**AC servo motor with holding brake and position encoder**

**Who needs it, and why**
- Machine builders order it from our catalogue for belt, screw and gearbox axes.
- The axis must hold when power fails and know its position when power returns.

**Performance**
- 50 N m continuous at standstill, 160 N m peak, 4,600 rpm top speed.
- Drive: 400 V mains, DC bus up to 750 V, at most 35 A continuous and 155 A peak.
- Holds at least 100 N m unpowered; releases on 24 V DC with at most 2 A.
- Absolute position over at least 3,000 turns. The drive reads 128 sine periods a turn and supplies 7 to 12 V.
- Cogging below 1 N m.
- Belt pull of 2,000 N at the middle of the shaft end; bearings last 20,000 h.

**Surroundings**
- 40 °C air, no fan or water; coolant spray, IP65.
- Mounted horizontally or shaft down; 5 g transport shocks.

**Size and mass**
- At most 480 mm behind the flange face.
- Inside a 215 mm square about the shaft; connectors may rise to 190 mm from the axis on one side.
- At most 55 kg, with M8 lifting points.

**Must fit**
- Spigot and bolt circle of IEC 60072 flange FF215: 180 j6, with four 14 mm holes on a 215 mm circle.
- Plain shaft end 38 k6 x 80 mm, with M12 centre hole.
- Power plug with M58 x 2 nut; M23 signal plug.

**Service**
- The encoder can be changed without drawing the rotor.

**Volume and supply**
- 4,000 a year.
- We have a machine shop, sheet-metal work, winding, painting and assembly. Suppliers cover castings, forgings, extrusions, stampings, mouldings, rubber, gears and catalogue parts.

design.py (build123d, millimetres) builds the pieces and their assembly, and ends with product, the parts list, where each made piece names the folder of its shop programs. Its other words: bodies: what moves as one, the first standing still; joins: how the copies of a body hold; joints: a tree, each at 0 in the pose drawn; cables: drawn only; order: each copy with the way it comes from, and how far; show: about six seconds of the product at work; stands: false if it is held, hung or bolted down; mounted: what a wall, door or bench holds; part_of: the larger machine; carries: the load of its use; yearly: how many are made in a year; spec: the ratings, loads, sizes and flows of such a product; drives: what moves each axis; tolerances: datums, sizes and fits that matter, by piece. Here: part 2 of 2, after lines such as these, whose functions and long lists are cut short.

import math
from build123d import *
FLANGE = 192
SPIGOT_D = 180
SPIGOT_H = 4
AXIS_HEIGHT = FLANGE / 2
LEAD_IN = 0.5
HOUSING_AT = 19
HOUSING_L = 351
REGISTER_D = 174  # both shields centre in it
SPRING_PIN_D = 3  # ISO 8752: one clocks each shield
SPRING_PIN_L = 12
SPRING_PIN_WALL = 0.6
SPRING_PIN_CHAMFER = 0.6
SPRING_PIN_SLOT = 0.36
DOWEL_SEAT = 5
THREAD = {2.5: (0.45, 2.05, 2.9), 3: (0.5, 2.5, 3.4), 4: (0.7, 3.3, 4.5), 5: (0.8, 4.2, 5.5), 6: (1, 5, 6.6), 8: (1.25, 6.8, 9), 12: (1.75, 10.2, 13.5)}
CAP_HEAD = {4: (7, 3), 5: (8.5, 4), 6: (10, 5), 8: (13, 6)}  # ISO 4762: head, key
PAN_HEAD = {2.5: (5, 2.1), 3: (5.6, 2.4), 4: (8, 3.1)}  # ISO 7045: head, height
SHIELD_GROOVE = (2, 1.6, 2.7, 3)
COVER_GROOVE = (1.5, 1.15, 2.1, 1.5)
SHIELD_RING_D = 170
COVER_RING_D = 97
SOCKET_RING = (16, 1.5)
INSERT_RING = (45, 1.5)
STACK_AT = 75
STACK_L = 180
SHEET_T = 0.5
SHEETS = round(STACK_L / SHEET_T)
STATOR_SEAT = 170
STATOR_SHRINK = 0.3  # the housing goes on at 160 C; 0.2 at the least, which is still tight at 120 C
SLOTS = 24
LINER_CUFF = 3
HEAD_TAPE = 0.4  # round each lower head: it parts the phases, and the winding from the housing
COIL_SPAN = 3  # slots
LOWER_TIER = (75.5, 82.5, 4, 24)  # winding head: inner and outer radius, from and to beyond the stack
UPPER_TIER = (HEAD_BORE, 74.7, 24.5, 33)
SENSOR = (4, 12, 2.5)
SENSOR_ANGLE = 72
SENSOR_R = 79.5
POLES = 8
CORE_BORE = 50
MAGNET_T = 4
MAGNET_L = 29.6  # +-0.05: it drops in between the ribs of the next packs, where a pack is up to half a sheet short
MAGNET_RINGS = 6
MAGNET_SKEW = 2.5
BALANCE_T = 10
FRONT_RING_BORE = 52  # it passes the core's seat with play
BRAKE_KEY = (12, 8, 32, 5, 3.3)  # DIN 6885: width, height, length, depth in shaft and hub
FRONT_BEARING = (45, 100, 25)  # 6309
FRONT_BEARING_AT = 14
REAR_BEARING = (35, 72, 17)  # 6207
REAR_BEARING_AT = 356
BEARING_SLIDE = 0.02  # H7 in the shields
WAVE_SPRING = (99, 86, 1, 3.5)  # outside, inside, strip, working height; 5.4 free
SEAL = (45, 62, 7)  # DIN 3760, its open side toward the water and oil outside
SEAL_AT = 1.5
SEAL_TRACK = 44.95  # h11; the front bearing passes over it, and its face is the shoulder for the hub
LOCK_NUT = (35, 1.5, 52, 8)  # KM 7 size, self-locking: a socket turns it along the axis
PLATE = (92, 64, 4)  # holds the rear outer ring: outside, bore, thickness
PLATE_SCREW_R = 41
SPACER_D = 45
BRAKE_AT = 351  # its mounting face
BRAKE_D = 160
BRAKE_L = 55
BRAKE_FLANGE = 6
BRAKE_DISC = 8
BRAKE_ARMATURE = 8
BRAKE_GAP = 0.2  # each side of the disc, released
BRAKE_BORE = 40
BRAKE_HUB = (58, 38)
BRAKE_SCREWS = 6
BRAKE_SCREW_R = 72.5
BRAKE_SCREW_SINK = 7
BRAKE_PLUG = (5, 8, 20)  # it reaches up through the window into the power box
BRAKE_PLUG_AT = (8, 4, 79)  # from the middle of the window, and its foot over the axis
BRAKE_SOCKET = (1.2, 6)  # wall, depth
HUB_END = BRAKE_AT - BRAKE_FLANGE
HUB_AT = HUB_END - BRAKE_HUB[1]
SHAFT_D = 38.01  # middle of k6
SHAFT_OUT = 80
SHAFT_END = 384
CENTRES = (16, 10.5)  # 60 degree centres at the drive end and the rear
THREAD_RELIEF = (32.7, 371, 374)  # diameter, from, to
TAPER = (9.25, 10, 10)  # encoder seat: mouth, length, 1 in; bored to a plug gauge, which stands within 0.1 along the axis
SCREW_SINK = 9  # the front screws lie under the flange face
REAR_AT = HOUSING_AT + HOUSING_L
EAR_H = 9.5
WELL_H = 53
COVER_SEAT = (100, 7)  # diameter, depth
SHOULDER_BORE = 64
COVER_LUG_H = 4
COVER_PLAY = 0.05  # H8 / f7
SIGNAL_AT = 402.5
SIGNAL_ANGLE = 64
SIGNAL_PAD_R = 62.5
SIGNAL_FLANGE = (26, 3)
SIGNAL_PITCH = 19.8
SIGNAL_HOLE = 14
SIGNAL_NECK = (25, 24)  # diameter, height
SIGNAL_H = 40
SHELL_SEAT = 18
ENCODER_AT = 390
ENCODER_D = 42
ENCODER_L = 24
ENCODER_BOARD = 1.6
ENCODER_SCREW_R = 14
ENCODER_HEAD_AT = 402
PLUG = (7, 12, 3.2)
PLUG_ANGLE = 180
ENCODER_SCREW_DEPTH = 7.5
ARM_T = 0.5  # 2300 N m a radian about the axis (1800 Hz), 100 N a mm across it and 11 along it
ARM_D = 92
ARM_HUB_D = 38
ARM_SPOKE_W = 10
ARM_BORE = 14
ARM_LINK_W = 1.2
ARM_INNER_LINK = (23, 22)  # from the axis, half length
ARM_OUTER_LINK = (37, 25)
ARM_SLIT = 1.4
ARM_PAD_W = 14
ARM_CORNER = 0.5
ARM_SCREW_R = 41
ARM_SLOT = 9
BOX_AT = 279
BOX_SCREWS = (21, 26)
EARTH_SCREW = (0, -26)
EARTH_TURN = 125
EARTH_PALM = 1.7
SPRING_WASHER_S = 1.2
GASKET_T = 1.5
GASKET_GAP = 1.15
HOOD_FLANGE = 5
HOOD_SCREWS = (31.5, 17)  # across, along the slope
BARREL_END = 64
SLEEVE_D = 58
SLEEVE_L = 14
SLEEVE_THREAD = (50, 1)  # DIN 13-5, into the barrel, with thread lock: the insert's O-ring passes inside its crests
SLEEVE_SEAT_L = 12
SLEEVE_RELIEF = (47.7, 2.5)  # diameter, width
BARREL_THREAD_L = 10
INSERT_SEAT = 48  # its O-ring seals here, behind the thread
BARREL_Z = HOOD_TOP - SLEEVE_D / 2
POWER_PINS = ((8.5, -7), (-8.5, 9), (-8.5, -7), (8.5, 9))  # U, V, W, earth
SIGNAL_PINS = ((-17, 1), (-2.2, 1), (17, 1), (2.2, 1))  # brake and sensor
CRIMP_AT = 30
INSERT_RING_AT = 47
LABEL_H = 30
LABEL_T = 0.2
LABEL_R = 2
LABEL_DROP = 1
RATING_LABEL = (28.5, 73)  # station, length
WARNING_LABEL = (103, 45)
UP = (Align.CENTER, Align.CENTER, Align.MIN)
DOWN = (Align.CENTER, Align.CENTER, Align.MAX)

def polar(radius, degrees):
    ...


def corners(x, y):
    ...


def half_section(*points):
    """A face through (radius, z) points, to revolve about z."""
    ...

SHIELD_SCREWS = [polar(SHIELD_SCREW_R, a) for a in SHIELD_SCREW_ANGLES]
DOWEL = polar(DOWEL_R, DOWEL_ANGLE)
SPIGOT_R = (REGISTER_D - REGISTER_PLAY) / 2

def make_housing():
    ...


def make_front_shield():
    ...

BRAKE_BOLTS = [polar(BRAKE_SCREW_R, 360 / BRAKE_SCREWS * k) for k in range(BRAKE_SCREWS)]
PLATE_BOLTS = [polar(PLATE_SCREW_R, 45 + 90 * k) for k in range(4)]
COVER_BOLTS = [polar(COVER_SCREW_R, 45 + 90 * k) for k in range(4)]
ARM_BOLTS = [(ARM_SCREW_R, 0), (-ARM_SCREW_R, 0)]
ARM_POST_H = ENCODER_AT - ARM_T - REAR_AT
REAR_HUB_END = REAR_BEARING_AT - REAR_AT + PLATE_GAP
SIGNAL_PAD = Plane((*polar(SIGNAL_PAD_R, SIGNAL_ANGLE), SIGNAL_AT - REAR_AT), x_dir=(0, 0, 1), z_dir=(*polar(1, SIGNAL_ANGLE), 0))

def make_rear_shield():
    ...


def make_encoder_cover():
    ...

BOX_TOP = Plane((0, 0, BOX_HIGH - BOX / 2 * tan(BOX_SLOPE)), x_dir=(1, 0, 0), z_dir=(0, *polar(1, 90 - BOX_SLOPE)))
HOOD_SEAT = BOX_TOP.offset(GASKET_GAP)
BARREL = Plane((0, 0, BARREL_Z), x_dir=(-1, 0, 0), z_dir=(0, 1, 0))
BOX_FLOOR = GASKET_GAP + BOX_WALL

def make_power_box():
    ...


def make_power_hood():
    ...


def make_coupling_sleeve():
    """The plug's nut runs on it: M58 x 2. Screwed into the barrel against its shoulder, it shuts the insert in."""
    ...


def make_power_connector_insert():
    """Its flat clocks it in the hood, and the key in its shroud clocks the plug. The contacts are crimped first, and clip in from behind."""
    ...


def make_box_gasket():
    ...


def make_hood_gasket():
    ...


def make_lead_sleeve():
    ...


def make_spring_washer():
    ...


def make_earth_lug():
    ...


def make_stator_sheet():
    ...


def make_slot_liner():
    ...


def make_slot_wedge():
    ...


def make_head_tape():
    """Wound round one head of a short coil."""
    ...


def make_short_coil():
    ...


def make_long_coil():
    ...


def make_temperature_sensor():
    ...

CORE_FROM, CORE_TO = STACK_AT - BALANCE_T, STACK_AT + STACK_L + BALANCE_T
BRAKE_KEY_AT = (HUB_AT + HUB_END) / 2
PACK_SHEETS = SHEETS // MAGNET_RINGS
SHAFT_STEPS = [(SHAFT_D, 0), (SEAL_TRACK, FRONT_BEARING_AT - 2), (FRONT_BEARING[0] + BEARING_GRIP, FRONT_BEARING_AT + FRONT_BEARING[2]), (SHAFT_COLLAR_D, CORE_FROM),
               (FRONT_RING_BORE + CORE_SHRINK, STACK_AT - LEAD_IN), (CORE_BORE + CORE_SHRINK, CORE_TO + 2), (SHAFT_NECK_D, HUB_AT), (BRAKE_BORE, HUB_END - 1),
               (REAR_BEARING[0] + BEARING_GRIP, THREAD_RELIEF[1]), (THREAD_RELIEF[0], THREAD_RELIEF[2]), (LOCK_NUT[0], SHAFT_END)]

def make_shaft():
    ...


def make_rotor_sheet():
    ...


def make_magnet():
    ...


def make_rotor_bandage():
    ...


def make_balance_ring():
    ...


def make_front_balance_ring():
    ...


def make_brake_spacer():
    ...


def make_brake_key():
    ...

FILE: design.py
# ---------------------------------------------------------------- bearings, seals, brake


def bearing_radii(bore, outside):
    """The inner ring's land, the balls' circle, the outer ring's land, and a ball."""
    room = (outside - bore) / 2
    return bore / 2 + 0.31 * room, bore / 2 + 0.5 * room, bore / 2 + 0.71 * room, 0.3 * room


def inner_ring(bore, outside, width):
    land, track, _, ball = bearing_radii(bore, outside)
    with BuildPart() as ring:
        revolve(half_section((bore / 2 + 1, 0), (land, 0), (land, width), (bore / 2 + 1, width), (bore / 2, width - 1), (bore / 2, 1)), Axis.Z)
        with Locations((0, 0, width / 2)):
            Torus(track, ball + 0.03, mode=Mode.SUBTRACT)
    return ring.part


def outer_ring(bore, outside, width):
    """With the row of balls as a ring, and both seals a little under its faces."""
    land, track, rim, ball = bearing_radii(bore, outside)
    edge = outside / 2
    with BuildPart() as ring:
        with BuildSketch(Plane.XZ):
            Polygon((rim, 0), (edge - 1, 0), (edge, 1), (edge, width - 1), (edge - 1, width), (rim, width), align=None)
            with Locations((track, width / 2)):
                Circle(ball)
            with Locations((land + 0.05, 1.2), (land + 0.05, width - 1.2)):
                Rectangle(rim - land, 1.2, align=(Align.MIN, Align.CENTER))
        revolve(axis=Axis.Z)
    return ring.part


def make_front_inner_ring():
    return inner_ring(*FRONT_BEARING)


def make_front_outer_ring():
    return outer_ring(*FRONT_BEARING)


def make_rear_inner_ring():
    return inner_ring(*REAR_BEARING)


def make_rear_outer_ring():
    return outer_ring(*REAR_BEARING)


def make_wave_spring():
    outside, inside, strip, height = WAVE_SPRING
    wave = (height - strip) / 2
    rims = [Edge.make_spline([(*polar(d / 2, a), wave + wave * math.cos(math.radians(4 * a))) for a in range(0, 360, 9)], periodic=True) for d in (inside, outside)]
    with BuildPart() as spring:
        extrude(Face.make_surface_from_curves(*rims), amount=strip, dir=(0, 0, 1))
    return spring.part


def make_shaft_seal():
    r, room, width = SEAL[0] / 2, (SEAL[1] - SEAL[0]) / 2, SEAL[2]
    case = [(0.93, 0), (1, 0.1), (1, 0.9), (0.93, 1), (0.76, 1), (0.72, 0.95), (0.72, 0.28)]
    lip = [(0.3, 0.28), (0.25, 0.42), (0.3, 0.56), (0.3, 0.76), (0.36, 0.8), (0.36, 0.88), (0.3, 0.95), (0.23, 0.95), (0, 0.72), (0.205, 0.28), (0.22, 0)]
    with BuildPart() as seal:
        revolve(half_section(*[(r + a * room, b * width) for a, b in case], *[(r + a * width, b * width) for a, b in lip]), Axis.Z)
    return seal.part


def o_ring(bore, cord):
    with BuildPart() as ring:
        Torus((bore + cord) / 2, cord / 2)
    return ring.part


def make_shield_o_ring():
    return o_ring(SHIELD_RING_D, SHIELD_GROOVE[0])


def make_cover_o_ring():
    return o_ring(COVER_RING_D, COVER_GROOVE[0])


def make_lock_nut():
    thread, _, outside, height = LOCK_NUT
    with BuildPart() as nut:
        revolve(half_section((thread / 2, 0), (22, 0), (outside / 2, 2.3), (outside / 2, height), (thread / 2, height)), Axis.Z)
        with PolarLocations(outside / 2, 4):
            Box(4, 5, height, align=UP, mode=Mode.SUBTRACT)
    return nut.part


def make_bearing_plate():
    outside, bore, thickness = PLATE
    with BuildPart() as plate:
        with BuildSketch():
            Circle(outside / 2)
            Circle(bore / 2, mode=Mode.SUBTRACT)
            with Locations(*PLATE_BOLTS):
                Circle(THREAD[4][2] / 2, mode=Mode.SUBTRACT)
        extrude(amount=thickness)
    return plate.part


def make_brake_body():
    """From its mounting face: friction flange, room for the disc, armature and potted coil body, tied by sleeves."""
    armature = BRAKE_FLANGE + BRAKE_DISC + 2 * BRAKE_GAP
    body = armature + BRAKE_ARMATURE
    bore, edge = BRAKE_HUB[0] / 2 + 1.5, BRAKE_D / 2
    with BuildPart() as brake:
        revolve(half_section((PLATE[0] / 2 + 1, 0), (edge - LEAD_IN, 0), (edge, LEAD_IN), (edge, BRAKE_FLANGE), (PLATE[0] / 2 + 1, BRAKE_FLANGE)), Axis.Z)
        revolve(half_section((bore, armature), (edge - 1, armature), (edge - 1, body), (edge, body), (edge, BRAKE_L - 1.5), (edge - 1.5, BRAKE_L),
                             (60, BRAKE_L), (60, BRAKE_L - 1), (40, BRAKE_L - 1), (40, BRAKE_L), (bore, BRAKE_L)), Axis.Z)
        with Locations(*BRAKE_BOLTS):
            Cylinder(5.5, body, align=UP)
            Cylinder(THREAD[6][2] / 2, BRAKE_L, align=UP, mode=Mode.SUBTRACT)
            with Locations((0, 0, BRAKE_L)):
                Cylinder(CAP_HEAD[6][0] / 2 + 0.5, BRAKE_SCREW_SINK, align=DOWN, mode=Mode.SUBTRACT)
    return brake.part


def make_brake_disc():
    hub_d, hub_l = BRAKE_HUB
    with BuildPart() as disc:
        with Locations((0, 0, BRAKE_FLANGE)):
            Cylinder(hub_d / 2, hub_l, align=UP)
            with Locations((0, 0, BRAKE_GAP)):
                Cylinder(BRAKE_SCREW_R - 7, BRAKE_DISC, align=UP)
            Cylinder(BRAKE_BORE / 2 + 0.01, hub_l, align=UP, mode=Mode.SUBTRACT)
        chamfer(disc.edges().filter_by(GeomType.CIRCLE).group_by(SortBy.RADIUS)[0], LEAD_IN)
        with Locations((0, 0, BRAKE_FLANGE)):
            Box(BRAKE_KEY[0] + 0.02, BRAKE_BORE / 2 + BRAKE_KEY[4], hub_l, align=(Align.CENTER, Align.MIN, Align.MIN), mode=Mode.SUBTRACT)
    return disc.part


def brake_plug(grip=0):
    length, width, height = BRAKE_PLUG
    with BuildPart() as plug:
        Box(length, width - grip, height, align=UP)
        chamfer(plug.edges().filter_by(Axis.Z).group_by(Axis.X)[0], 1)  # it fits one way round
    return plug.part


def make_brake_plug():
    return brake_plug()


def make_brake_socket():
    """On the brake's face, open toward the window; drawn about the foot of its plug."""
    (length, width, _), (wall, depth) = BRAKE_PLUG, BRAKE_SOCKET
    near, face = -length / 2 - wall, BRAKE_AT - BRAKE_L - BOX_AT - BRAKE_PLUG_AT[0]
    with BuildPart() as socket:
        with BuildSketch(Plane.XZ):
            Polygon((near, depth), (near, -wall), (face - 4, -wall), (face - 4, -8), (face, -8), (face, depth), align=None)
        extrude(amount=width / 2 + wall, both=True)
        add(brake_plug(0.04), mode=Mode.SUBTRACT)
    return socket.part


# ---------------------------------------------------------------- encoder and signal connector

ENCODER_BOLTS = [(ENCODER_SCREW_R, 0), (-ENCODER_SCREW_R, 0)]
ENCODER_SHAFT_D = 12
PLUG_R = ENCODER_D / 2 - 2  # middle of the plug
PLUG_Z = ENCODER_L + ENCODER_BOARD + 0.6


def make_encoder_body():
    with BuildPart() as body:
        Cylinder(ENCODER_D / 2, ENCODER_L, align=UP)
        chamfer(body.edges().sort_by(Axis.Z)[0], 1)
        Cylinder(ENCODER_SHAFT_D / 2 + 0.03, ENCODER_L, align=UP, mode=Mode.SUBTRACT)
        with Locations(*ENCODER_BOLTS):
            Cylinder(1.5, ENCODER_SCREW_DEPTH, align=UP, mode=Mode.SUBTRACT)
    return body.part


def make_encoder_board():
    """The encoder's own round board, with its chips and the keyed socket of the lead."""
    length, width, height = PLUG
    with BuildPart() as board:
        Cylinder(ENCODER_D / 2 - 0.5, ENCODER_BOARD, align=UP)
        Cylinder(ENCODER_SHAFT_D / 2 + 0.5, ENCODER_BOARD, align=UP, mode=Mode.SUBTRACT)
        with Locations((0, 0, ENCODER_BOARD)):
            with PolarLocations(13, 4, PLUG_ANGLE + 75, 280):
                Box(6, 6, 1, align=UP)
            with PolarLocations(PLUG_R - length / 2 + 2, 1, PLUG_ANGLE):
                Box(length - 1, width + 1.6, height + 1.4, align=UP)
        with Locations((0, 0, PLUG_Z - ENCODER_L)), PolarLocations(PLUG_R, 1, PLUG_ANGLE):
            add(plug_block(0.04), mode=Mode.SUBTRACT)
    return board.part


def plug_block(grip=0):
    length, width, height = PLUG
    with BuildPart() as plug:
        Box(length, width - grip, height, align=UP)
        chamfer(plug.edges().filter_by(Axis.X).group_by(Axis.Z)[-1], 1)  # it fits one way up
    return plug.part


def make_encoder_plug():
    return plug_block()


def make_encoder_shaft():
    mouth, length, ratio = TAPER
    nose, head = SHAFT_END - ENCODER_AT, ENCODER_HEAD_AT - ENCODER_AT
    hole, sink = THREAD[5][2] / 2, CAP_HEAD[5][0] / 2 + 0.35
    with BuildPart() as shaft:
        revolve(half_section((hole, nose - length + 1), ((mouth - (length - 1) / ratio) / 2, nose - length + 1), (mouth / 2, nose), (mouth / 2, -1), (ENCODER_SHAFT_D / 2, -1),
                             (ENCODER_SHAFT_D / 2, ENCODER_L + 3), (sink, ENCODER_L + 3), (sink, head), (hole, head)), Axis.Z)
    return shaft.part


def torque_arm_outline():
    """One pair of links leads from the hub to a frame, and a second, square to it, from the frame to two slotted pads."""
    (inner, inner_l), (outer, outer_l), half = ARM_INNER_LINK, ARM_OUTER_LINK, ARM_LINK_W / 2
    with BuildSketch() as inner_cuts:
        Rectangle(2 * inner_l, 2 * (inner - half))
        Circle(ARM_HUB_D / 2, mode=Mode.SUBTRACT)
        Rectangle(ARM_SPOKE_W, 2 * inner, mode=Mode.SUBTRACT)
        with GridLocations(0, 2 * (inner + half) + ARM_SLIT, 1, 2):
            Rectangle(2 * inner_l, ARM_SLIT)
    with BuildSketch() as outer_cuts:
        with Locations(*corners(outer + half + ARM_D / 8, (outer_l + ARM_PAD_W / 2) / 2)):
            Rectangle(ARM_D / 4, outer_l - ARM_PAD_W / 2)
        with GridLocations(2 * (outer - half) - ARM_SLIT, 0, 2, 1):
            Rectangle(ARM_SLIT, 2 * outer_l)
    with BuildSketch() as outline:
        Circle(ARM_D / 2)
        add(inner_cuts.sketch, mode=Mode.SUBTRACT)
        add(outer_cuts.sketch, mode=Mode.SUBTRACT)
        fillet([v for v in outline.vertices() if math.hypot(v.X, v.Y) < ARM_D / 2 - 0.1], ARM_CORNER)
        Circle(ARM_BORE / 2, mode=Mode.SUBTRACT)
        with Locations(*ENCODER_BOLTS):
            Circle(THREAD[3][2] / 2, mode=Mode.SUBTRACT)
        with Locations(*ARM_BOLTS):
            SlotOverall(ARM_SLOT, THREAD[4][2], rotation=90, mode=Mode.SUBTRACT)
    return outline.sketch


def make_torque_arm():
    """A flat flexure of spring sheet: stiff about the axis, it gives across it and along it."""
    with BuildPart() as arm:
        extrude(torque_arm_outline(), ARM_T)
    return arm.part


def make_signal_base():
    side, thickness = SIGNAL_FLANGE
    neck, height = SIGNAL_NECK
    bore, (_, depth, width, _) = SOCKET_RING[0], COVER_GROOVE
    with BuildPart() as base:
        with BuildSketch():
            RectangleRounded(side, side, 2.5)
        extrude(amount=thickness)
        Cylinder(neck / 2, height, align=UP)
        with Locations((0, 0, thickness)), GridLocations(SIGNAL_PITCH, SIGNAL_PITCH, 2, 2):
            Cylinder(PAN_HEAD[2.5][0] / 2 + 0.6, height, align=UP, mode=Mode.SUBTRACT)  # flutes for the screws
        Cylinder(SIGNAL_HOLE / 2, height, align=UP, mode=Mode.SUBTRACT)
        with Locations((0, 0, height)):
            Cylinder(SHELL_SEAT / 2 - 0.02, 6, align=DOWN, mode=Mode.SUBTRACT)
        with GridLocations(SIGNAL_PITCH, SIGNAL_PITCH, 2, 2):
            Cylinder(THREAD[2.5][2] / 2, thickness, align=UP, mode=Mode.SUBTRACT)
        revolve(half_section((bore / 2, 0), (bore / 2 + width, 0), (bore / 2 + width, depth), (bore / 2, depth)), Axis.Z, mode=Mode.SUBTRACT)
    return base.part


def make_socket_o_ring():
    return o_ring(*SOCKET_RING)


def make_insert_o_ring():
    return o_ring(*INSERT_RING)


def make_signal_shell():
    start = SIGNAL_NECK[1]
    with BuildPart() as shell:
        revolve(half_section((SIGNAL_HOLE / 2, start - 5), (SHELL_SEAT / 2, start - 5), (SHELL_SEAT / 2, start), (10.7, start), (10.7, start + 0.7), (11.5, start + 1.5), (11.5, start + 9), (10.7, start + 9.8), (10.7, SIGNAL_H - LEAD_IN), (10.2, SIGNAL_H),
                             (9.7, SIGNAL_H), (9.7, start + 3), (SIGNAL_HOLE / 2, start + 3)), Axis.Z)
    return shell.part


def make_signal_insert():
    start = SIGNAL_NECK[1] + 3
    with BuildPart() as insert:
        with Locations((0, 0, start)):
            Cylinder(SIGNAL_HOLE / 2 + 0.02, 8, align=DOWN)
            Cylinder(9.65, 7, align=UP)
            with PolarLocations(5.5, 9):
                Cylinder(0.5, 12, align=UP)
    return insert.part


# ---------------------------------------------------------------- labels and fasteners


def label(length):
    with BuildPart() as film:
        with BuildSketch():
            RectangleRounded(length, LABEL_H, LABEL_R)
        extrude(amount=LABEL_T)
    return film.part


def make_rating_label():
    return label(RATING_LABEL[1])


def make_warning_label():
    return label(WARNING_LABEL[1])


def cap_screw(size, length):
    head, key = CAP_HEAD[size]
    with BuildPart() as screw:
        Cylinder(head / 2, size, align=UP)
        chamfer(screw.edges().sort_by(Axis.Z)[-1], 0.09 * size)
        Cylinder(size / 2, length, align=DOWN)
        chamfer(screw.edges().sort_by(Axis.Z)[0], 0.5)
        with BuildSketch(Plane.XY.offset(size)):
            RegularPolygon(key / 2, 6, major_radius=False)
        extrude(amount=-0.55 * size, mode=Mode.SUBTRACT)
    return screw.part


def pan_screw(size, length):
    head, height = PAN_HEAD[size]
    with BuildPart() as screw:
        Cylinder(head / 2, height, align=UP)
        fillet(screw.edges().sort_by(Axis.Z)[-1], 0.55 * height)
        Cylinder(size / 2, length, align=DOWN)
        chamfer(screw.edges().sort_by(Axis.Z)[0], 0.12 * size)
        with BuildSketch(Plane.XY.offset(height)):
            Rectangle(0.55 * head, 0.13 * head)
            Rectangle(0.13 * head, 0.55 * head)
        extrude(amount=-0.55 * height, mode=Mode.SUBTRACT)
    return screw.part


def make_spring_pin():
    with BuildPart() as pin:
        with Locations((0, 0, -SPRING_PIN_L / 2)):
            Cylinder(SPRING_PIN_D / 2, SPRING_PIN_L)
            chamfer(pin.edges().filter_by(GeomType.CIRCLE), SPRING_PIN_CHAMFER, 0.5 * SPRING_PIN_WALL)
            Cylinder(SPRING_PIN_D / 2 - SPRING_PIN_WALL, SPRING_PIN_L, mode=Mode.SUBTRACT)
        with Locations((0, -SPRING_PIN_D / 2, -SPRING_PIN_L / 2)):
            Box(SPRING_PIN_SLOT, SPRING_PIN_D, SPRING_PIN_L, mode=Mode.SUBTRACT)
    return pin.part


# ---------------------------------------------------------------- assembly

FLIP = Rot(0, 180, 0)  # points a piece toward the shaft end, and keeps its y up


def station(x, turn=0):
    """On the motor's axis, x behind the flange face."""
    return Location(Plane((x, 0, AXIS_HEIGHT), x_dir=(0, 1, 0), z_dir=(1, 0, 0))) * Rot(0, 0, turn)


def slot_angle(k):
    return 360 / SLOTS * (k + 0.5)


def coil_angle(k):
    return slot_angle(2 * k + COIL_SPAN / 2)


def pack_angle(ring):
    return MAGNET_SKEW * (ring - (MAGNET_RINGS - 1) / 2)


def magnet_angle(ring, pole):
    return 360 / POLES * (pole + 0.5) + pack_angle(ring)


def label_place(at, length):
    return Location((at + length / 2, -FLANGE / 2, AXIS_HEIGHT - LABEL_DROP), (90, 0, 0))


ON_BOX = Location((BOX_AT, 0, FLANGE))
ON_PAD = station(REAR_AT) * Location(SIGNAL_PAD)
ON_BRAKE = Location((BOX_AT + BRAKE_PLUG_AT[0], BRAKE_PLUG_AT[1], AXIS_HEIGHT + BRAKE_PLUG_AT[2]))
COVER_AT = REAR_AT + WELL_H
STACK_MIDDLE = STACK_AT + STACK_L / 2

if __name__ == "__main__":
    stator_sheet, rotor_sheet, liner, wedge = make_stator_sheet(), make_rotor_sheet(), make_slot_liner(), make_slot_wedge()
    short_coil, long_coil, head_tape, magnet = make_short_coil(), make_long_coil(), make_head_tape(), make_magnet()
    shield_ring, dowel = make_shield_o_ring(), make_spring_pin()
    m8x25, m6x60, m4x12 = cap_screw(8, 25), cap_screw(6, 60), cap_screw(4, 12)
    pan_m4, pan_m4_short, pan_m3, pan_m3_short, pan_m2_5 = pan_screw(4, 12), pan_screw(4, 8), pan_screw(3, 12), pan_screw(3, 6), pan_screw(2.5, 8)
    ring_in, cover_ring_in = (groove[3] + groove[2] / 2 for groove in (SHIELD_GROOVE, COVER_GROOVE))
    assembly = Compound(children=[
        station(HOUSING_AT) * make_housing(),  # Housing-1
        station(0) * make_front_shield(),  # Front shield-1
        station(REAR_AT) * make_rear_shield(),  # Rear shield-1
        station(COVER_AT) * make_encoder_cover(),  # Encoder cover-1
        ON_BOX * make_power_box(),  # Power box-1
        ON_BOX * make_power_hood(),  # Power hood-1
        ON_BOX * Location(BARREL.offset(BARREL_END)) * make_coupling_sleeve(),  # Coupling sleeve-1
        ON_BOX * make_power_connector_insert(),  # Power connector insert-1
        ON_BOX * Pos(0, 0, (GASKET_GAP - GASKET_T) / 2) * make_box_gasket(),  # Box gasket-1
        ON_BOX * Location(BOX_TOP.offset((GASKET_GAP - GASKET_T) / 2)) * make_hood_gasket(),  # Hood gasket-1
        ON_BOX * Location((*EARTH_SCREW, BOX_FLOOR), (0, 0, EARTH_TURN)) * make_earth_lug(),  # Earth lug-1
        *[station(STACK_AT + k * SHEET_T, slot_angle(0)) * stator_sheet for k in range(SHEETS)],  # Stator sheet
        *[station(STACK_AT - LINER_CUFF, slot_angle(k)) * liner for k in range(SLOTS)],  # Slot liner
        *[station(STACK_AT - LINER_CUFF, slot_angle(k)) * wedge for k in range(SLOTS)],  # Slot wedge
        *[station(STACK_MIDDLE, coil_angle(k)) * short_coil for k in range(0, SLOTS // 2, 2)],  # Short coil
        *[station(STACK_MIDDLE, coil_angle(k)) * long_coil for k in range(1, SLOTS // 2, 2)],  # Long coil
        *[station(STACK_MIDDLE, coil_angle(k)) * Rot(end, 0, 0) * head_tape for k in range(0, SLOTS // 2, 2) for end in (0, 180)],  # Head tape
        station(STACK_AT + STACK_L + LOWER_TIER[3] + HEAD_TAPE, SENSOR_ANGLE) * Pos(SENSOR_R, 0) * make_temperature_sensor(),  # Temperature sensor-1
        station(0) * make_shaft(),  # Shaft-1
        *[station(STACK_AT + k * SHEET_T, pack_angle(k // PACK_SHEETS)) * rotor_sheet for k in range(SHEETS)],  # Rotor sheet
        *[station(STACK_AT + (r + 0.5) * STACK_L / MAGNET_RINGS - MAGNET_L / 2, magnet_angle(r, p)) * magnet for r in range(MAGNET_RINGS) for p in range(POLES)],  # Magnet
        station(STACK_AT) * make_rotor_bandage(),  # Rotor bandage-1
        station(CORE_FROM) * make_front_balance_ring(),  # Front balance ring-1
        station(STACK_AT + STACK_L) * make_balance_ring(),  # Balance ring-1
        Location((BRAKE_KEY_AT, 0, AXIS_HEIGHT + BRAKE_BORE / 2 - BRAKE_KEY[3])) * make_brake_key(),  # Brake key-1
        station(HUB_END) * make_brake_spacer(),  # Brake spacer-1
        station(BRAKE_AT) * FLIP * make_brake_body(),  # Brake body-1
        station(BRAKE_AT) * FLIP * make_brake_disc(),  # Brake disc-1
        ON_BRAKE * make_brake_socket(),  # Brake socket-1
        ON_BRAKE * make_brake_plug(),  # Brake plug-1
        station(FRONT_BEARING_AT) * make_front_inner_ring(),  # Front bearing inner-1
        station(FRONT_BEARING_AT) * make_front_outer_ring(),  # Front bearing outer-1
        station(REAR_BEARING_AT) * make_rear_inner_ring(),  # Rear bearing inner-1
        station(REAR_BEARING_AT) * make_rear_outer_ring(),  # Rear bearing outer-1
        station(FRONT_BEARING_AT - WAVE_SPRING[3]) * make_wave_spring(),  # Wave spring-1
        station(SEAL_AT + SEAL[2]) * FLIP * make_shaft_seal(),  # Shaft seal-1
        station(REAR_BEARING_AT - PLATE[2]) * make_bearing_plate(),  # Bearing plate-1
        station(REAR_BEARING_AT + REAR_BEARING[2]) * make_lock_nut(),  # Lock nut-1
        station(ENCODER_AT) * make_encoder_body(),  # Encoder body-1
        station(ENCODER_AT + ENCODER_L) * make_encoder_board(),  # Encoder board-1
        station(ENCODER_AT) * make_encoder_shaft(),  # Encoder shaft-1
        station(ENCODER_AT + PLUG_Z, PLUG_ANGLE) * Pos(PLUG_R, 0) * make_encoder_plug(),  # Encoder plug-1
        station(ENCODER_AT - ARM_T) * make_torque_arm(),  # Torque arm-1
        ON_PAD * make_signal_base(),  # Signal socket base-1
        ON_PAD * make_signal_shell(),  # Signal socket shell-1
        ON_PAD * make_signal_insert(),  # Signal socket insert-1
        station(HOUSING_AT + ring_in) * shield_ring,  # Shield O-ring-1
        station(REAR_AT - ring_in) * shield_ring,  # Shield O-ring-2
        station(COVER_AT - cover_ring_in) * make_cover_o_ring(),  # Cover O-ring-1
        ON_PAD * Pos(0, 0, COVER_GROOVE[1] / 2) * make_socket_o_ring(),  # Socket O-ring-1
        ON_BOX * Location(BARREL.offset(INSERT_RING_AT)) * make_insert_o_ring(),  # Insert O-ring-1
        station(HOUSING_AT - DOWEL_SEAT + SPRING_PIN_L) * Pos(DOWEL) * dowel,  # Clocking pin-1
        station(REAR_AT + DOWEL_SEAT) * Pos(DOWEL) * dowel,  # Clocking pin-2
        *[station(SCREW_SINK) * Pos(at) * FLIP * m8x25 for at in SHIELD_SCREWS],  # Shield screw, thread lock
        *[station(REAR_AT + EAR_H) * Pos(at) * m8x25 for at in SHIELD_SCREWS],  # Shield screw, thread lock
        *[station(BRAKE_AT - BRAKE_L + BRAKE_SCREW_SINK) * Pos(at) * FLIP * m6x60 for at in BRAKE_BOLTS],  # Brake screw, thread lock
        *[station(REAR_BEARING_AT - PLATE[2]) * Pos(at) * FLIP * m4x12 for at in PLATE_BOLTS],  # Plate screw, thread lock
        *[station(COVER_AT + COVER_LUG_H) * Pos(at) * pan_m4 for at in COVER_BOLTS],  # Cover screw, thread lock
        *[station(ENCODER_AT - ARM_T) * Pos(at) * FLIP * pan_m3_short for at in ENCODER_BOLTS],  # Arm screw, thread lock
        *[station(ENCODER_AT) * Pos(at) * pan_m4_short for at in ARM_BOLTS],  # Post screw, thread lock
        station(ENCODER_HEAD_AT) * cap_screw(5, 40),  # Encoder screw, thread lock-1
        *[ON_PAD * Pos(*at, SIGNAL_FLANGE[1]) * pan_m2_5 for at in corners(SIGNAL_PITCH / 2, SIGNAL_PITCH / 2)],  # Socket screw, thread lock
        *[ON_BOX * Pos(*at, BOX_FLOOR) * m4x12 for at in corners(*BOX_SCREWS)],  # Box screw, thread lock
        ON_BOX * Pos(0, 0, BOX_FLOOR) * make_lead_sleeve(),  # Lead sleeve-1
        ON_BOX * Pos(*EARTH_SCREW, BOX_FLOOR + EARTH_PALM) * make_spring_washer(),  # Earth washer-1
        ON_BOX * Pos(*EARTH_SCREW, BOX_FLOOR + EARTH_PALM + SPRING_WASHER_S) * cap_screw(5, 14),  # Earth screw-1
        *[ON_BOX * Location(HOOD_SEAT) * Pos(*at, HOOD_FLANGE) * pan_m3 for at in corners(*HOOD_SCREWS)],  # Hood screw, thread lock
        label_place(*RATING_LABEL) * make_rating_label(),  # Rating label-1
        label_place(*WARNING_LABEL) * make_warning_label(),  # Warning label-1
    ])


def copies(name, count, first=1):
    return [f"{name}-{k}" for k in range(first, first + count)]


def made(folder, material, finish, **more):
    return {"folder": folder, "material": material, "finish": finish, **more}


def bought(name, material, finish, grams, **more):
    return {"bought": name, "material": material, "finish": finish, "grams": grams, **more}


def put(*names, way=None, travel=None, **more):
    return {"put": list(names), **({"from": list(way), "travel": travel} if way else {}), **more}


BLACK = "#2b2a29 paint"
FRONT, REAR, TOP = (-1, 0, 0), (1, 0, 0), (0, 0, 1)
STATOR_SHEETS, ROTOR_SHEETS = copies("Stator sheet", SHEETS), copies("Rotor sheet", SHEETS)
MAGNETS = copies("Magnet", POLES * MAGNET_RINGS)
LINERS, WEDGES = copies("Slot liner", SLOTS), copies("Slot wedge", SLOTS)
COILS = [f"{('Short', 'Long')[k % 2]} coil-{k // 2 + 1}" for k in range(SLOTS // 2)]
HEAD_TAPES = copies("Head tape", SLOTS // 2)
PACKS = [ROTOR_SHEETS[k:k + PACK_SHEETS] for k in range(0, SHEETS, PACK_SHEETS)]
PAD_WAY = (0, *polar(1, SIGNAL_ANGLE))
SLOPE_WAY = tuple(BOX_TOP.z_dir)
WIRE = "enamelled copper wire 1.0 mm, class 200, 12 turns of 9 strands in resin"
BRAKE = "spring-applied holding brake 120 N m, 24 V, 35 W, bore 40, 160 x 55, with its socket"
ENCODER = "optical multiturn absolute encoder, 128 periods, 4096 turns, 7 to 12 V, taper shaft"
SOCKET = "M23 signal flange socket, 9 pins, with its seal, IP67"


def spot(x, radius, angle):
    y, z = polar(radius, angle)
    return (x, y, AXIS_HEIGHT + z)


def outward(angle):
    return (0, *polar(1, angle))


def round_by(angle, way, rearward=0):
    return (rearward, *polar(way, angle + 90))


def crimp(pin):
    return (BOX_AT - pin[0], CRIMP_AT, FLANGE + BARREL_Z + pin[1])


def lead(d, colour, *way):
    return {"d": d, "finish": f"{colour} plastic", "through": [["stator", list(at), list(heading)] for at, heading in way]}


def slack_lead(d, colour, start, lane, bight, pin):
    """From its start into a bight toward the labelled side, and over into its contact. The bight gives 60 of slack: the contact is
    crimped in the open box and clipped into the insert in front of the barrel, and the hood can be laid aside."""
    x, (y, z, radius) = BOX_AT + lane, bight
    foot, side = Vector(start[-1][0]), Vector(x, y, FLANGE + z)
    run = (side - foot).normalized()
    middle = tuple((foot + side) / 2), tuple(2 * run.Z * run - Vector(TOP))
    return lead(d, colour, *start, middle, (tuple(side), TOP), ((x, y + radius, FLANGE + z + radius), ACROSS), (crimp(pin), ACROSS))

def in_window(x, y, z=0):
    return (BOX_AT + x, y, FLANGE + z), TOP


def cross_over(k):
    """The sleeved link from coil k to the next coil of its phase, a quarter turn on."""
    a = coil_angle(k)
    if k % 2 == 0:
        return lead(3.2, "yellow", (spot(SHORT_FACE, 77.5, a + 22), round_by(a + 22, 1, 0.6)), (spot(LONG_HEAD_AT - 1, 77.5, a + 45), round_by(a + 45, 1)),
                    (spot(LONG_HEAD_AT - 1, UPPER_TIER[1], a + 68), round_by(a + 90, 1)))
    return lead(3.2, "yellow", (spot(LONG_FACE, 70, a + 16), round_by(a + 6, 1, 0.5)), (spot(LONG_FACE + 2.5, 80, a + 42), round_by(a + 35, 1)),
                (spot(SHORT_FACE, 81.5, a + 70), round_by(a + 70, 1, -0.7)))


ACROSS = (0, 1, 0)
HEAD_AT = STACK_AT + STACK_L
LONG_HEAD_AT, SHORT_HEAD_AT = (HEAD_AT + (tier[2] + tier[3]) / 2 for tier in (UPPER_TIER, LOWER_TIER))
SHORT_FACE, LONG_FACE = HEAD_AT + LOWER_TIER[3] + HEAD_TAPE, HEAD_AT + UPPER_TIER[3]
BRAKE_PLUG_TOP = BRAKE_PLUG_AT[2] + BRAKE_PLUG[2] - FLANGE / 2
LOW_BIGHT, HIGH_BIGHT, EARTH_BIGHT, SMALL_BIGHT = (-24, 32, 15), (-25, 43, 15), (-15, 47, 15), (-26, 36, 10)  # how far over, how high, radius
PLUG_AT = ENCODER_AT + PLUG_Z + PLUG[2] / 2
LUG_WAY = (*polar(1, EARTH_TURN), 0)
LUG_END = (BOX_AT + EARTH_SCREW[0] + 18.25 * LUG_WAY[0], EARTH_SCREW[1] + 18.25 * LUG_WAY[1], FLANGE + BOX_FLOOR + 2.75)

product = {
    "name": "AC servo motor, 192 flange, with brake and encoder",
    "yearly": 4000,
    "pieces": {
        # The paint goes on the assembled motor, screw heads too, with fits and earth faces bare
        "Housing": made("housing", "aluminium 6063-T6", BLACK),
        "Front shield": made("front_shield", "aluminium A356", BLACK),
        "Rear shield": made("rear_shield", "aluminium A356", BLACK),
        "Encoder cover": made("encoder_cover", "aluminium A380", BLACK),
        "Power box": made("power_box", "aluminium A380", BLACK),
        "Power hood": made("power_hood", "aluminium A380", BLACK,
                           threads=[{"male": False, "d": SLEEVE_THREAD[0], "pitch": SLEEVE_THREAD[1], "from": [0, BARREL_END, BARREL_Z], "to": [0, BARREL_END - BARREL_THREAD_L, BARREL_Z]}]),
        "Coupling sleeve": made("coupling_sleeve", "aluminium 6061-T6", "aluminium",
                                threads=[{"male": True, "d": SLEEVE_D, "pitch": 2, "from": [0, 0, 0], "to": [0, 0, SLEEVE_L]},
                                         {"male": True, "d": SLEEVE_THREAD[0], "pitch": SLEEVE_THREAD[1], "from": [0, 0, -SLEEVE_SEAT_L], "to": [0, 0, -SLEEVE_RELIEF[1]]}]),
        "Box gasket": made("box_gasket", "rubber FKM", "black rubber"),
        "Hood gasket": made("hood_gasket", "rubber FKM", "black rubber"),
        "Stator sheet": made("stator_sheet", "electrical steel M400-50A", "steel"),
        "Rotor sheet": made("rotor_sheet", "electrical steel M400-50A", "steel"),
        "Slot liner": made("slot_liner", "PET", "white plastic"),
        "Slot wedge": made("slot_wedge", "PET", "white plastic"),
        "Shaft": made("shaft", "steel C45", "bright steel",
                      threads=[{"male": True, "d": LOCK_NUT[0], "pitch": LOCK_NUT[1], "from": [0, 0, THREAD_RELIEF[2]], "to": [0, 0, SHAFT_END]}]),
        "Balance ring": made("balance_ring", "steel C45", "steel"),
        "Front balance ring": made("front_balance_ring", "steel C45", "steel"),
        "Brake spacer": made("brake_spacer", "free-cutting steel 11SMnPb30", "steel"),
        "Bearing plate": made("bearing_plate", "structural steel S355", "zinc steel"),
        "Torque arm": made("torque_arm", "stainless spring steel 301", "stainless steel"),
        "Rating label": made("rating_label", "PET", "#f2efe4 plastic"),
        "Warning label": made("warning_label", "PET", "#f5e13c plastic"),
        # Only wire and tape are bought: the maker winds the coils and tapes their heads
        "Short coil": bought(WIRE, "copper", "copper", 410),
        "Long coil": bought(WIRE, "copper", "copper", 410),
        "Head tape": bought("glass-backed polyimide insulating tape, class H, 7 kV, two layers half-lapped to 0.4", "glass fibre", "#d9a441 plastic", 4),
        "Temperature sensor": bought("winding temperature sensor KTY84-130, in a glass sleeve", "glass fibre", "white plastic", 1),
        "Magnet": bought(f"NdFeB segment magnet N40UH, 31 x {MAGNET_L} x {MAGNET_T}", "neodymium", "nickel", 27),
        "Rotor bandage": bought("glass fibre banding tape 0.25, resin bonded", "glass fibre", "#cfd2b8 plastic", 25),
        "Brake key": bought("parallel key DIN6885 A 12 x 8 x 32, steel C45", "steel C45", "bright steel", 22),
        "Brake body": bought(BRAKE, "mild steel S235", "zinc steel", 5200),
        "Brake disc": bought(BRAKE, "steel hub, aluminium disc with linings", "dark grey steel", 620),  # the disc floats on the hub's teeth, and is drawn released
        "Brake socket": bought(BRAKE, "PA6-GF30 V0", "white plastic", 2),
        "Brake plug": bought("keyed wire plug, 2 ways, 3 pitch, 5 A", "PA6-GF30 V0", "white plastic", 1),
        "Front bearing inner": bought("ball bearing 6309-2RZ C3, 7500 rpm, 45 x 100 x 25", "bearing steel 100Cr6", "bright steel", 250),
        "Front bearing outer": bought("ball bearing 6309-2RZ C3, 7500 rpm, 45 x 100 x 25", "bearing steel 100Cr6", "bright steel", 580),
        "Rear bearing inner": bought("ball bearing 6207-2RZ C3, 10000 rpm, 35 x 72 x 17", "bearing steel 100Cr6", "bright steel", 90),
        "Rear bearing outer": bought("ball bearing 6207-2RZ C3, 10000 rpm, 35 x 72 x 17", "bearing steel 100Cr6", "bright steel", 200),
        "Wave spring": bought("wave spring washer for bearing 6309, 99 x 86 x 1, 5.4 free, 400 N at 3.5", "spring steel", "bright steel", 15),
        "Shaft seal": bought("rotary shaft seal 45 x 62 x 7, type A, fkm", "rubber FKM", "black rubber", 22),
        "Lock nut": bought("self-locking bearing nut with a steel friction ring, M35x1.5, 52 x 8", "steel C45", "blackened steel", 60,
                           threads=[{"male": False, "d": LOCK_NUT[0], "pitch": LOCK_NUT[1], "from": [0, 0, 0], "to": [0, 0, LOCK_NUT[3]]}]),
        "Encoder body": bought(ENCODER, "aluminium", "aluminium", 70,
                               threads=[{"male": False, "d": 3, "pitch": 0.5, "from": [*at, 0], "to": [*at, ENCODER_SCREW_DEPTH]} for at in ENCODER_BOLTS]),
        "Encoder board": bought(ENCODER, "FR4", "green plastic", 6),
        "Encoder shaft": bought(ENCODER, "stainless steel 303", "stainless steel", 16),
        "Encoder plug": bought("keyed wire plug, 8 ways, 1.25 pitch, 1 A", "PA6", "white plastic", 0.4),
        "Signal socket base": bought(SOCKET, "zinc", BLACK, 35),
        "Signal socket shell": bought(SOCKET, "brass", "nickel", 16),  # its M23 x 1 takes the nut of the machine's plug
        "Signal socket insert": bought(SOCKET, "PBT-GF30", "white plastic", 6),
        "Power connector insert": bought("M58 power connector insert, keyed, leading earth, 4 clip-in crimp contacts 630 V 150 A and 4 of 12 A, sealed", "PA6-GF30 V0", "dark grey plastic", 110),
        "Earth lug": bought("bare ring terminal 6 mm2, M5", "copper, tinned", "tin", 2.2),
        "Shield O-ring": {"bought": "ORING 170x2", "material": "rubber FKM"},
        "Cover O-ring": {"bought": "ORING 97x1.5", "material": "rubber FKM"},
        "Socket O-ring": {"bought": "ORING 16x1.5", "material": "rubber FKM"},
        "Insert O-ring": {"bought": "ORING 45x1.5", "material": "rubber FKM"},
        "Clocking pin": bought("slotted spring pin ISO 8752 3 x 12, heavy duty, 6.32 kN", "spring steel", "oiled spring steel", 0.393, flexible=True),
        "Earth washer": bought("spring lock washer M5, DIN 127 B, 5.1 x 9.2 x 1.2", "zinc steel", "zinc steel", 0.364),
        "Lead sleeve": bought("silicone sleeve 30.4 x 28, 14 long, 200 C", "silicone", "#b5482f rubber", 2),
        "Shield screw, thread lock": {"bought": "ISO4762 M8x25", "finish": BLACK},
        "Brake screw, thread lock": {"bought": "ISO4762 M6x60"},
        "Plate screw, thread lock": {"bought": "ISO4762 M4x12"},
        "Box screw, thread lock": {"bought": "ISO4762 M4x12"},
        "Encoder screw, thread lock": {"bought": "ISO4762 M5x40"},
        "Earth screw": {"bought": "ISO4762 M5x14"},
        "Cover screw, thread lock": {"bought": "ISO7045 M4x12", "finish": BLACK},
        "Hood screw, thread lock": {"bought": "ISO7045 M3x12", "finish": "dark grey steel"},
        "Arm screw, thread lock": {"bought": "ISO7045 M3x6"},
        "Post screw, thread lock": {"bought": "ISO7045 M4x8"},
        "Socket screw, thread lock": {"bought": "ISO7045 M2.5x8", "finish": BLACK},
    },
    "bodies": {
        "stator": ["Housing-1"],
        "rotor": ["Shaft-1", *ROTOR_SHEETS, *MAGNETS, "Rotor bandage-1", "Front balance ring-1", "Balance ring-1", "Brake key-1", "Brake spacer-1", "Brake disc-1",
                  "Front bearing inner-1", "Rear bearing inner-1", "Lock nut-1", "Encoder shaft-1", "Encoder screw, thread lock-1"],
    },
    "joins": [
        *[[a, b, "glue"] for sheets in (STATOR_SHEETS, *PACKS) for a, b in zip(sheets, sheets[1:])],  # bonding varnish
        *[[sheet, "Housing-1", "press"] for sheet in STATOR_SHEETS],  # shrunk
        *[[sheet, "Shaft-1", "press"] for sheet in ROTOR_SHEETS],  # shrunk
        *[[liner, STATOR_SHEETS[SHEETS // 2], "glue"] for liner in LINERS],
        *[[coil, part[(2 * k + side) % SLOTS], "glue"] for k, coil in enumerate(COILS) for side in (0, COIL_SPAN) for part in (LINERS, WEDGES)],
        *[[tape, COILS[k - k % 2], "glue"] for k, tape in enumerate(HEAD_TAPES)],
        ["Temperature sensor-1", HEAD_TAPES[2], "glue"],
        *[[magnet, PACKS[k // POLES][PACK_SHEETS // 2], "glue"] for k, magnet in enumerate(MAGNETS)],
        *[["Rotor bandage-1", magnet, "glue"] for magnet in MAGNETS],
        *[[part, "Shaft-1", "press"] for part in ("Front balance ring-1", "Balance ring-1", "Brake key-1", "Front bearing inner-1", "Rear bearing inner-1")],
        ["Shaft seal-1", "Front shield-1", "press"],
        ["Clocking pin-1", "Front shield-1", "press"],
        ["Clocking pin-2", "Rear shield-1", "press"],
        ["Lead sleeve-1", "Power box-1", "glue"],
        ["Encoder plug-1", "Encoder board-1", "press"],  # a friction lock that a hand undoes
        ["Brake plug-1", "Brake socket-1", "press"],  # likewise
        ["Signal socket shell-1", "Signal socket base-1", "press"],  # the socket's parts come joined
        ["Signal socket insert-1", "Signal socket shell-1", "press"],
        ["Rating label-1", "Housing-1", "glue"],
        ["Warning label-1", "Housing-1", "glue"],
    ],
    "joints": [{"name": "shaft", "type": "hinge", "on": "stator", "moves": "rotor", "at": [0, 0, AXIS_HEIGHT], "axis": [1, 0, 0]}],
    "drives": [{"joint": "shaft", "by": ["Long coil-1", "Rotor bandage-1"], "rated": 50, "peak": 160, "speed": 4600 * 6, "brake": True}],
    # Rails, all from the drive in the cabinet, which also holds the stop circuit (torque off, brake voltage dropped):
    #   phases U, V, W from a 750 V DC bus, 30.6 A lasting and 137.7 A peak: power contacts, 6 mm2 leads, four coils each, star point
    #   protective earth: power contact, 6 mm2 lead, lug on its own screw in the housing
    #   brake 24 V DC, 1.5 A: two small power-connector contacts, 0.75 mm2 leads, keyed plug in the window, socket on the brake, brake coil
    #   winding sensor, 2 mA from the drive's temperature input: two small contacts, 0.25 mm2 leads
    #   encoder 7 to 12 V, 60 mA, with sine, cosine and serial pairs: M23 socket, 8-wire lead, keyed plug on the encoder's board
    "cables": [
        slack_lead(4.6, "black", [(spot(SHORT_HEAD_AT + 1, LOWER_TIER[1] + HEAD_TAPE, 90), TOP), in_window(-10, 0, 2)], -9, LOW_BIGHT, POWER_PINS[0]),
        slack_lead(4.6, "brown", [(spot(LONG_HEAD_AT - 2, UPPER_TIER[1], 94), TOP), in_window(2.5, -5, 4)], 0, HIGH_BIGHT, POWER_PINS[1]),
        slack_lead(4.6, "grey", [(spot(SHORT_FACE, 81, 160), round_by(157, -1, 0.8)), (spot(LONG_FACE - 2, 83, 140), round_by(140, -1, 0.1)), (spot(LONG_FACE - 2.5, 77.5, 107), round_by(110, -1, -0.1)),
                                 in_window(4.5, -9.3, -3), in_window(4.8, -9.3, 4)], 10, LOW_BIGHT, POWER_PINS[2]),
        slack_lead(4.6, "green", [(LUG_END, LUG_WAY), in_window(-19.5, 2, 21)], -17.5, EARTH_BIGHT, POWER_PINS[3]),
        *[cross_over(k) for k in range(2, SLOTS // 2 - 1)],
        *[lead(3.2, "yellow", (spot(SHORT_FACE, 81, coil_angle(0) + 4 * way), round_by(coil_angle(0) + 4 * way, way, 1.2)),
               (spot(LONG_HEAD_AT + 3, UPPER_TIER[1], coil_angle(0) + 36 * way), round_by(coil_angle(0) + 62 * way, way))) for way in (1, -1)],  # star point
        *[slack_lead(1.8, colour, [in_window(BRAKE_PLUG_AT[0], BRAKE_PLUG_AT[1] + side, BRAKE_PLUG_TOP)], lane, SMALL_BIGHT, pin)
          for colour, side, lane, pin in (("red", 1.5, 17, SIGNAL_PINS[0]), ("blue", -1.5, 4.7, SIGNAL_PINS[1]))],
        *[slack_lead(1.2, "white", [(spot(SHORT_FACE + SENSOR[2] / 2, SENSOR_R + side, SENSOR_ANGLE + 4.3), round_by(SENSOR_ANGLE, 1)), in_window(*window, 4)], lane, SMALL_BIGHT, pin)
          for side, window, lane, pin in ((1, (-4.5, 10), -14, SIGNAL_PINS[2]), (-1, (-1, 8), -4.5, SIGNAL_PINS[3]))],
        lead(3.4, "grey", (spot(PLUG_AT, PLUG_R + PLUG[0] / 2, PLUG_ANGLE), outward(PLUG_ANGLE)), ((PLUG_AT, -37, AXIS_HEIGHT + 14), TOP), ((PLUG_AT - 4, -22, AXIS_HEIGHT + 29), (-0.4, 1, 0)),
             ((SIGNAL_AT + 1, 1, AXIS_HEIGHT + 30), (-0.15, 1, 0.15)), (spot(SIGNAL_AT, 48, SIGNAL_ANGLE), PAD_WAY), (spot(SIGNAL_AT, SIGNAL_PAD_R + SIGNAL_NECK[1] - 5, SIGNAL_ANGLE), PAD_WAY)),
    ],
    "order": [
        put("Housing-1"),
        {"group": "stator", "steps": [
            put(STATOR_SHEETS[0]),
            *[put(sheet, way=REAR, travel=5) for sheet in STATOR_SHEETS[1:]],
            put(*LINERS, way=REAR, travel=STACK_L + 10),
            *[put(coil, in_place="wound") for coil in COILS[::2]],  # wound on a former, then drawn into the slots
            *[put(tape, in_place="wound") for tape in HEAD_TAPES],
            *[put(coil, in_place="wound") for coil in COILS[1::2]],
            put(*WEDGES, way=REAR, travel=STACK_L + 45),
            put("Temperature sensor-1", way=REAR, travel=20),
        ]},
        put("@stator", way=REAR, travel=335),  # lowered into the housing, which is heated to 160 C, with the lugs in the keyway
        *[{"group": f"pack {k + 1}", "steps": [put(pack[0]), *[put(sheet, way=REAR, travel=5) for sheet in pack[1:]]]} for k, pack in enumerate(PACKS)],
        {"group": "shield", "steps": [
            put("Rear shield-1"),
            put("Clocking pin-2", way=FRONT, travel=30),
            put("Rear bearing inner-1", "Rear bearing outer-1", way=FRONT, travel=35),
            put("Bearing plate-1", way=FRONT, travel=20),
            put(*copies("Plate screw, thread lock", 4), way=FRONT, travel=25),
            put("Shield O-ring-2", way=FRONT, travel=30),
        ]},
        {"group": "rotor", "steps": [
            put("Shaft-1"),
            put("Front balance ring-1", way=REAR, travel=SHAFT_END - CORE_FROM + 5),  # both rings are heated to 250 C
            # Each pack is heated to 180 C and pressed home; the ram's pins, in its lightening holes, set its angle.
            *[put(f"@pack {k + 1}", way=REAR, travel=SHAFT_END - STACK_AT + 5) for k in range(MAGNET_RINGS)],
            put("Balance ring-1", way=REAR, travel=135),
            *[put(magnet, way=outward(magnet_angle(k // POLES, k % POLES)), travel=10) for k, magnet in enumerate(MAGNETS)],
            put("Rotor bandage-1", in_place="wound"),
            put("Brake key-1", way=TOP, travel=40),  # the rotor is then balanced in two planes, with a dummy hub on this key
            put("Brake body-1", "Brake disc-1", "Brake socket-1", way=REAR, travel=105),
            put("Brake spacer-1", way=REAR, travel=45),
            put("@shield", way=REAR, travel=45),  # pressed on by the inner ring, with the brake released so that its pilot finds the shield
            put(*copies("Brake screw, thread lock", BRAKE_SCREWS), way=FRONT, travel=75),
            put("Lock nut-1", way=REAR, travel=60),
        ]},
        put("@rotor", way=REAR, travel=460),
        put(*copies("Shield screw, thread lock", 4, 5), way=REAR, travel=80),
        put("Front bearing inner-1", "Front bearing outer-1", way=FRONT, travel=125),
        {"group": "front end", "steps": [put("Front shield-1"), put("Clocking pin-1", way=REAR, travel=30), put("Shield O-ring-1", way=REAR, travel=25), put("Wave spring-1", way=REAR, travel=35)]},
        put("@front end", way=FRONT, travel=125),
        put(*copies("Shield screw, thread lock", 4), way=FRONT, travel=120),
        put("Shaft seal-1", way=FRONT, travel=95),
        put("Box gasket-1", way=TOP, travel=10),
        put("Power box-1", way=TOP, travel=10),
        put(*copies("Box screw, thread lock", 4), way=TOP, travel=80),
        put("Lead sleeve-1", way=TOP, travel=80),
        put("Brake plug-1", way=TOP, travel=90),
        put("Earth lug-1", way=TOP, travel=70),
        put("Earth washer-1", way=TOP, travel=70),
        put("Earth screw-1", way=TOP, travel=80),
        put("Hood gasket-1", way=SLOPE_WAY, travel=20),
        put("Power hood-1", way=SLOPE_WAY, travel=30),  # the crimped leads are fed out through the barrel
        put(*copies("Hood screw, thread lock", 4), way=SLOPE_WAY, travel=70),
        {"group": "insert", "steps": [put("Power connector insert-1"), put("Insert O-ring-1", way=ACROSS, travel=35)]},
        put("@insert", way=ACROSS, travel=40),  # with the contacts clipped in; the leads fold back into the box
        put("Coupling sleeve-1", way=ACROSS, travel=30),
        {"group": "encoder", "steps": [put("Encoder body-1", "Encoder board-1", "Encoder shaft-1"), put("Torque arm-1", way=FRONT, travel=20), put(*copies("Arm screw, thread lock", 2), way=FRONT, travel=25)]},
        put("@encoder", way=REAR, travel=55),
        put("Encoder screw, thread lock-1", way=REAR, travel=70),
        put(*copies("Post screw, thread lock", 2), way=REAR, travel=55),
        put("Socket O-ring-1", way=PAD_WAY, travel=50),
        put("Signal socket base-1", "Signal socket shell-1", "Signal socket insert-1", way=PAD_WAY, travel=50),
        put(*copies("Socket screw, thread lock", 4), way=PAD_WAY, travel=50),
        {"put": ["Encoder plug-1"], "path": [[0, -8, 0], [20, 0, 0]]},
        {"group": "cover", "steps": [put("Encoder cover-1"), put("Cover O-ring-1", way=FRONT, travel=10)]},
        put("@cover", way=REAR, travel=15),
        put(*copies("Cover screw, thread lock", 4), way=REAR, travel=20),
        put("Rating label-1", "Warning label-1", way=(0, -1, 0), travel=10),
    ],
    "tolerances": {
        "Housing": {"general": "ISO 2768-mK", "datums": [[0, 92, HOUSING_L], [REGISTER_D / 2, 0, HOUSING_L - 5]], "features": [
            {"at": [REGISTER_D / 2, 0, 5], "size": "H7", "position": 0.06},
            {"at": [REGISTER_D / 2, 0, HOUSING_L - 5], "size": "H7"},
            {"at": [STATOR_SEAT / 2, 0, STACK_MIDDLE - HOUSING_AT], "size": "H7", "position": 0.05},
            {"at": [0, 92, 0], "place": 0.05}]},
        "Stator sheet": {"general": "ISO 2768-mK", "features": [{"at": [(STATOR_SEAT + STATOR_SHRINK) / 2, 0, SHEET_T / 2], "size": [-0.06, 0.06]}]},
        "Rotor sheet": {"general": "ISO 2768-mK", "features": [{"at": [CORE_BORE / 2, 0, SHEET_T / 2], "size": [-0.05, 0.03]}]},
        **{ring: {"general": "ISO 2768-mK", "features": [{"at": [bore / 2, 0, BALANCE_T / 2], "size": "H7"}]} for ring, bore in (("Balance ring", CORE_BORE), ("Front balance ring", FRONT_RING_BORE))},
        "Brake spacer": {"general": "ISO 2768-mK", "datums": [[SPACER_D / 2 - 2, 0, 0]], "features": [{"at": [SPACER_D / 2 - 2, 0, REAR_BEARING_AT - HUB_END], "place": 0.03}]},
        "Encoder cover": {"general": "ISO 2768-mK", "features": [
            {"at": [(COVER_SEAT[0] - COVER_PLAY) / 2, 0, -COVER_GROOVE[3] / 2], "size": [-0.021, 0.014]},  # f7
            {"at": [(COVER_SEAT[0] - COVER_PLAY) / 2 - COVER_GROOVE[1], 0, -COVER_GROOVE[3] - 1], "size": "h9"}]},
        "Power hood": {"general": "ISO 2768-mK", "features": [{"at": [INSERT_SEAT / 2, INSERT_RING_AT, BARREL_Z], "size": "H8"}]},
        "Front shield": {"general": "ISO 2768-mK", "datums": [[0, 92, HOUSING_AT], [SPIGOT_R, 0, HOUSING_AT + 1.5]], "features": [
            {"at": [SPIGOT_R, 0, HOUSING_AT + 1.5], "size": [0, 0.04]},
            {"at": [SPIGOT_D / 2, 0, -SPIGOT_H / 2], "size": [-0.011, 0.014], "position": 0.05},  # j6
            {"at": [(FRONT_BEARING[1] + BEARING_SLIDE) / 2, 0, FRONT_BEARING_AT + 10], "size": [-BEARING_SLIDE, 0.015], "position": 0.03, "ra": 0.8}]},
        "Rear shield": {"general": "ISO 2768-mK", "datums": [[0, 92, 0], [SPIGOT_R, 0, -1.5]], "features": [
            {"at": [SPIGOT_R, 0, -1.5], "size": [0, 0.04]},
            {"at": [(REAR_BEARING[1] + BEARING_SLIDE) / 2, 0, -5], "size": [-BEARING_SLIDE, 0.01], "position": 0.03, "ra": 0.8},
            {"at": [COVER_SEAT[0] / 2, 0, WELL_H - COVER_SEAT[1] / 2], "size": "H8", "ra": 1.6},
            {"at": [ARM_SCREW_R, 3.5, ARM_POST_H], "place": 0.05},
            {"at": [0, PLATE_SCREW_R, REAR_HUB_END], "place": 0.015},
            {"at": [0, SHOULDER_BORE / 2 + 2, REAR_BEARING_AT + REAR_BEARING[2] - REAR_AT], "place": 0.015}]},
        "Shaft": {"general": "ISO 2768-mK", "datums": [[BRAKE_BORE / 2 + 1, 0, HUB_AT]], "features": [
            {"at": [SHAFT_D / 2, 0, -SHAFT_OUT / 2], "size": [-0.008, 0.008], "ra": 0.8},
            {"at": [SHAFT_D / 2 + 1, 0, 0], "place": 0.1},
            {"at": [CENTRES[1] / 2 + 5, 0, SHAFT_END], "place": 0.05},  # the taper's gauge is read from this face
            {"at": [SEAL_TRACK / 2, 0, SEAL_AT + 2], "size": "h8", "ra": 0.4},
            {"at": [SHAFT_STEPS[2][0] / 2, 0, FRONT_BEARING_AT + 10], "size": [-0.008, 0.003], "ra": 0.8},
            {"at": [SHAFT_STEPS[4][0] / 2, 0, CORE_FROM + BALANCE_T / 2], "size": [-0.008, 0.008]},
            {"at": [SHAFT_STEPS[5][0] / 2, 0, STACK_MIDDLE], "size": [-0.008, 0.008]},
            {"at": [SHAFT_STEPS[8][0] / 2, 0, REAR_BEARING_AT + 8], "size": [-0.008, 0.003], "ra": 0.8}]},
    },
    "show": [{"move": {"shaft": 90}, "seconds": 1}, {"move": {"shaft": -180}, "seconds": 1.2}, {"move": {"shaft": 900}, "seconds": 3, "steady": True}, {"move": {"shaft": 990}, "seconds": 0.8}],
    "stands": False,
    "mounted": ["Front shield-1"],
    "part_of": "machine axis",
    "carries": [{"on": ["Shaft-1"], "newtons": 2000}],
    "spec": {
        "size": [510, FLANGE, 262],
        "grams": 46000,
        "ip": 65,
        "volts": 400,  # the drive's mains; its bus reaches 750 V DC
        "rpm": 4600,
        "mates": [["Front shield-1", "PCD 215"], ["Coupling sleeve-1", "M58x2"]],
        "loads": [{"joint": "shaft", "newton_metres": 160}],
    },
}
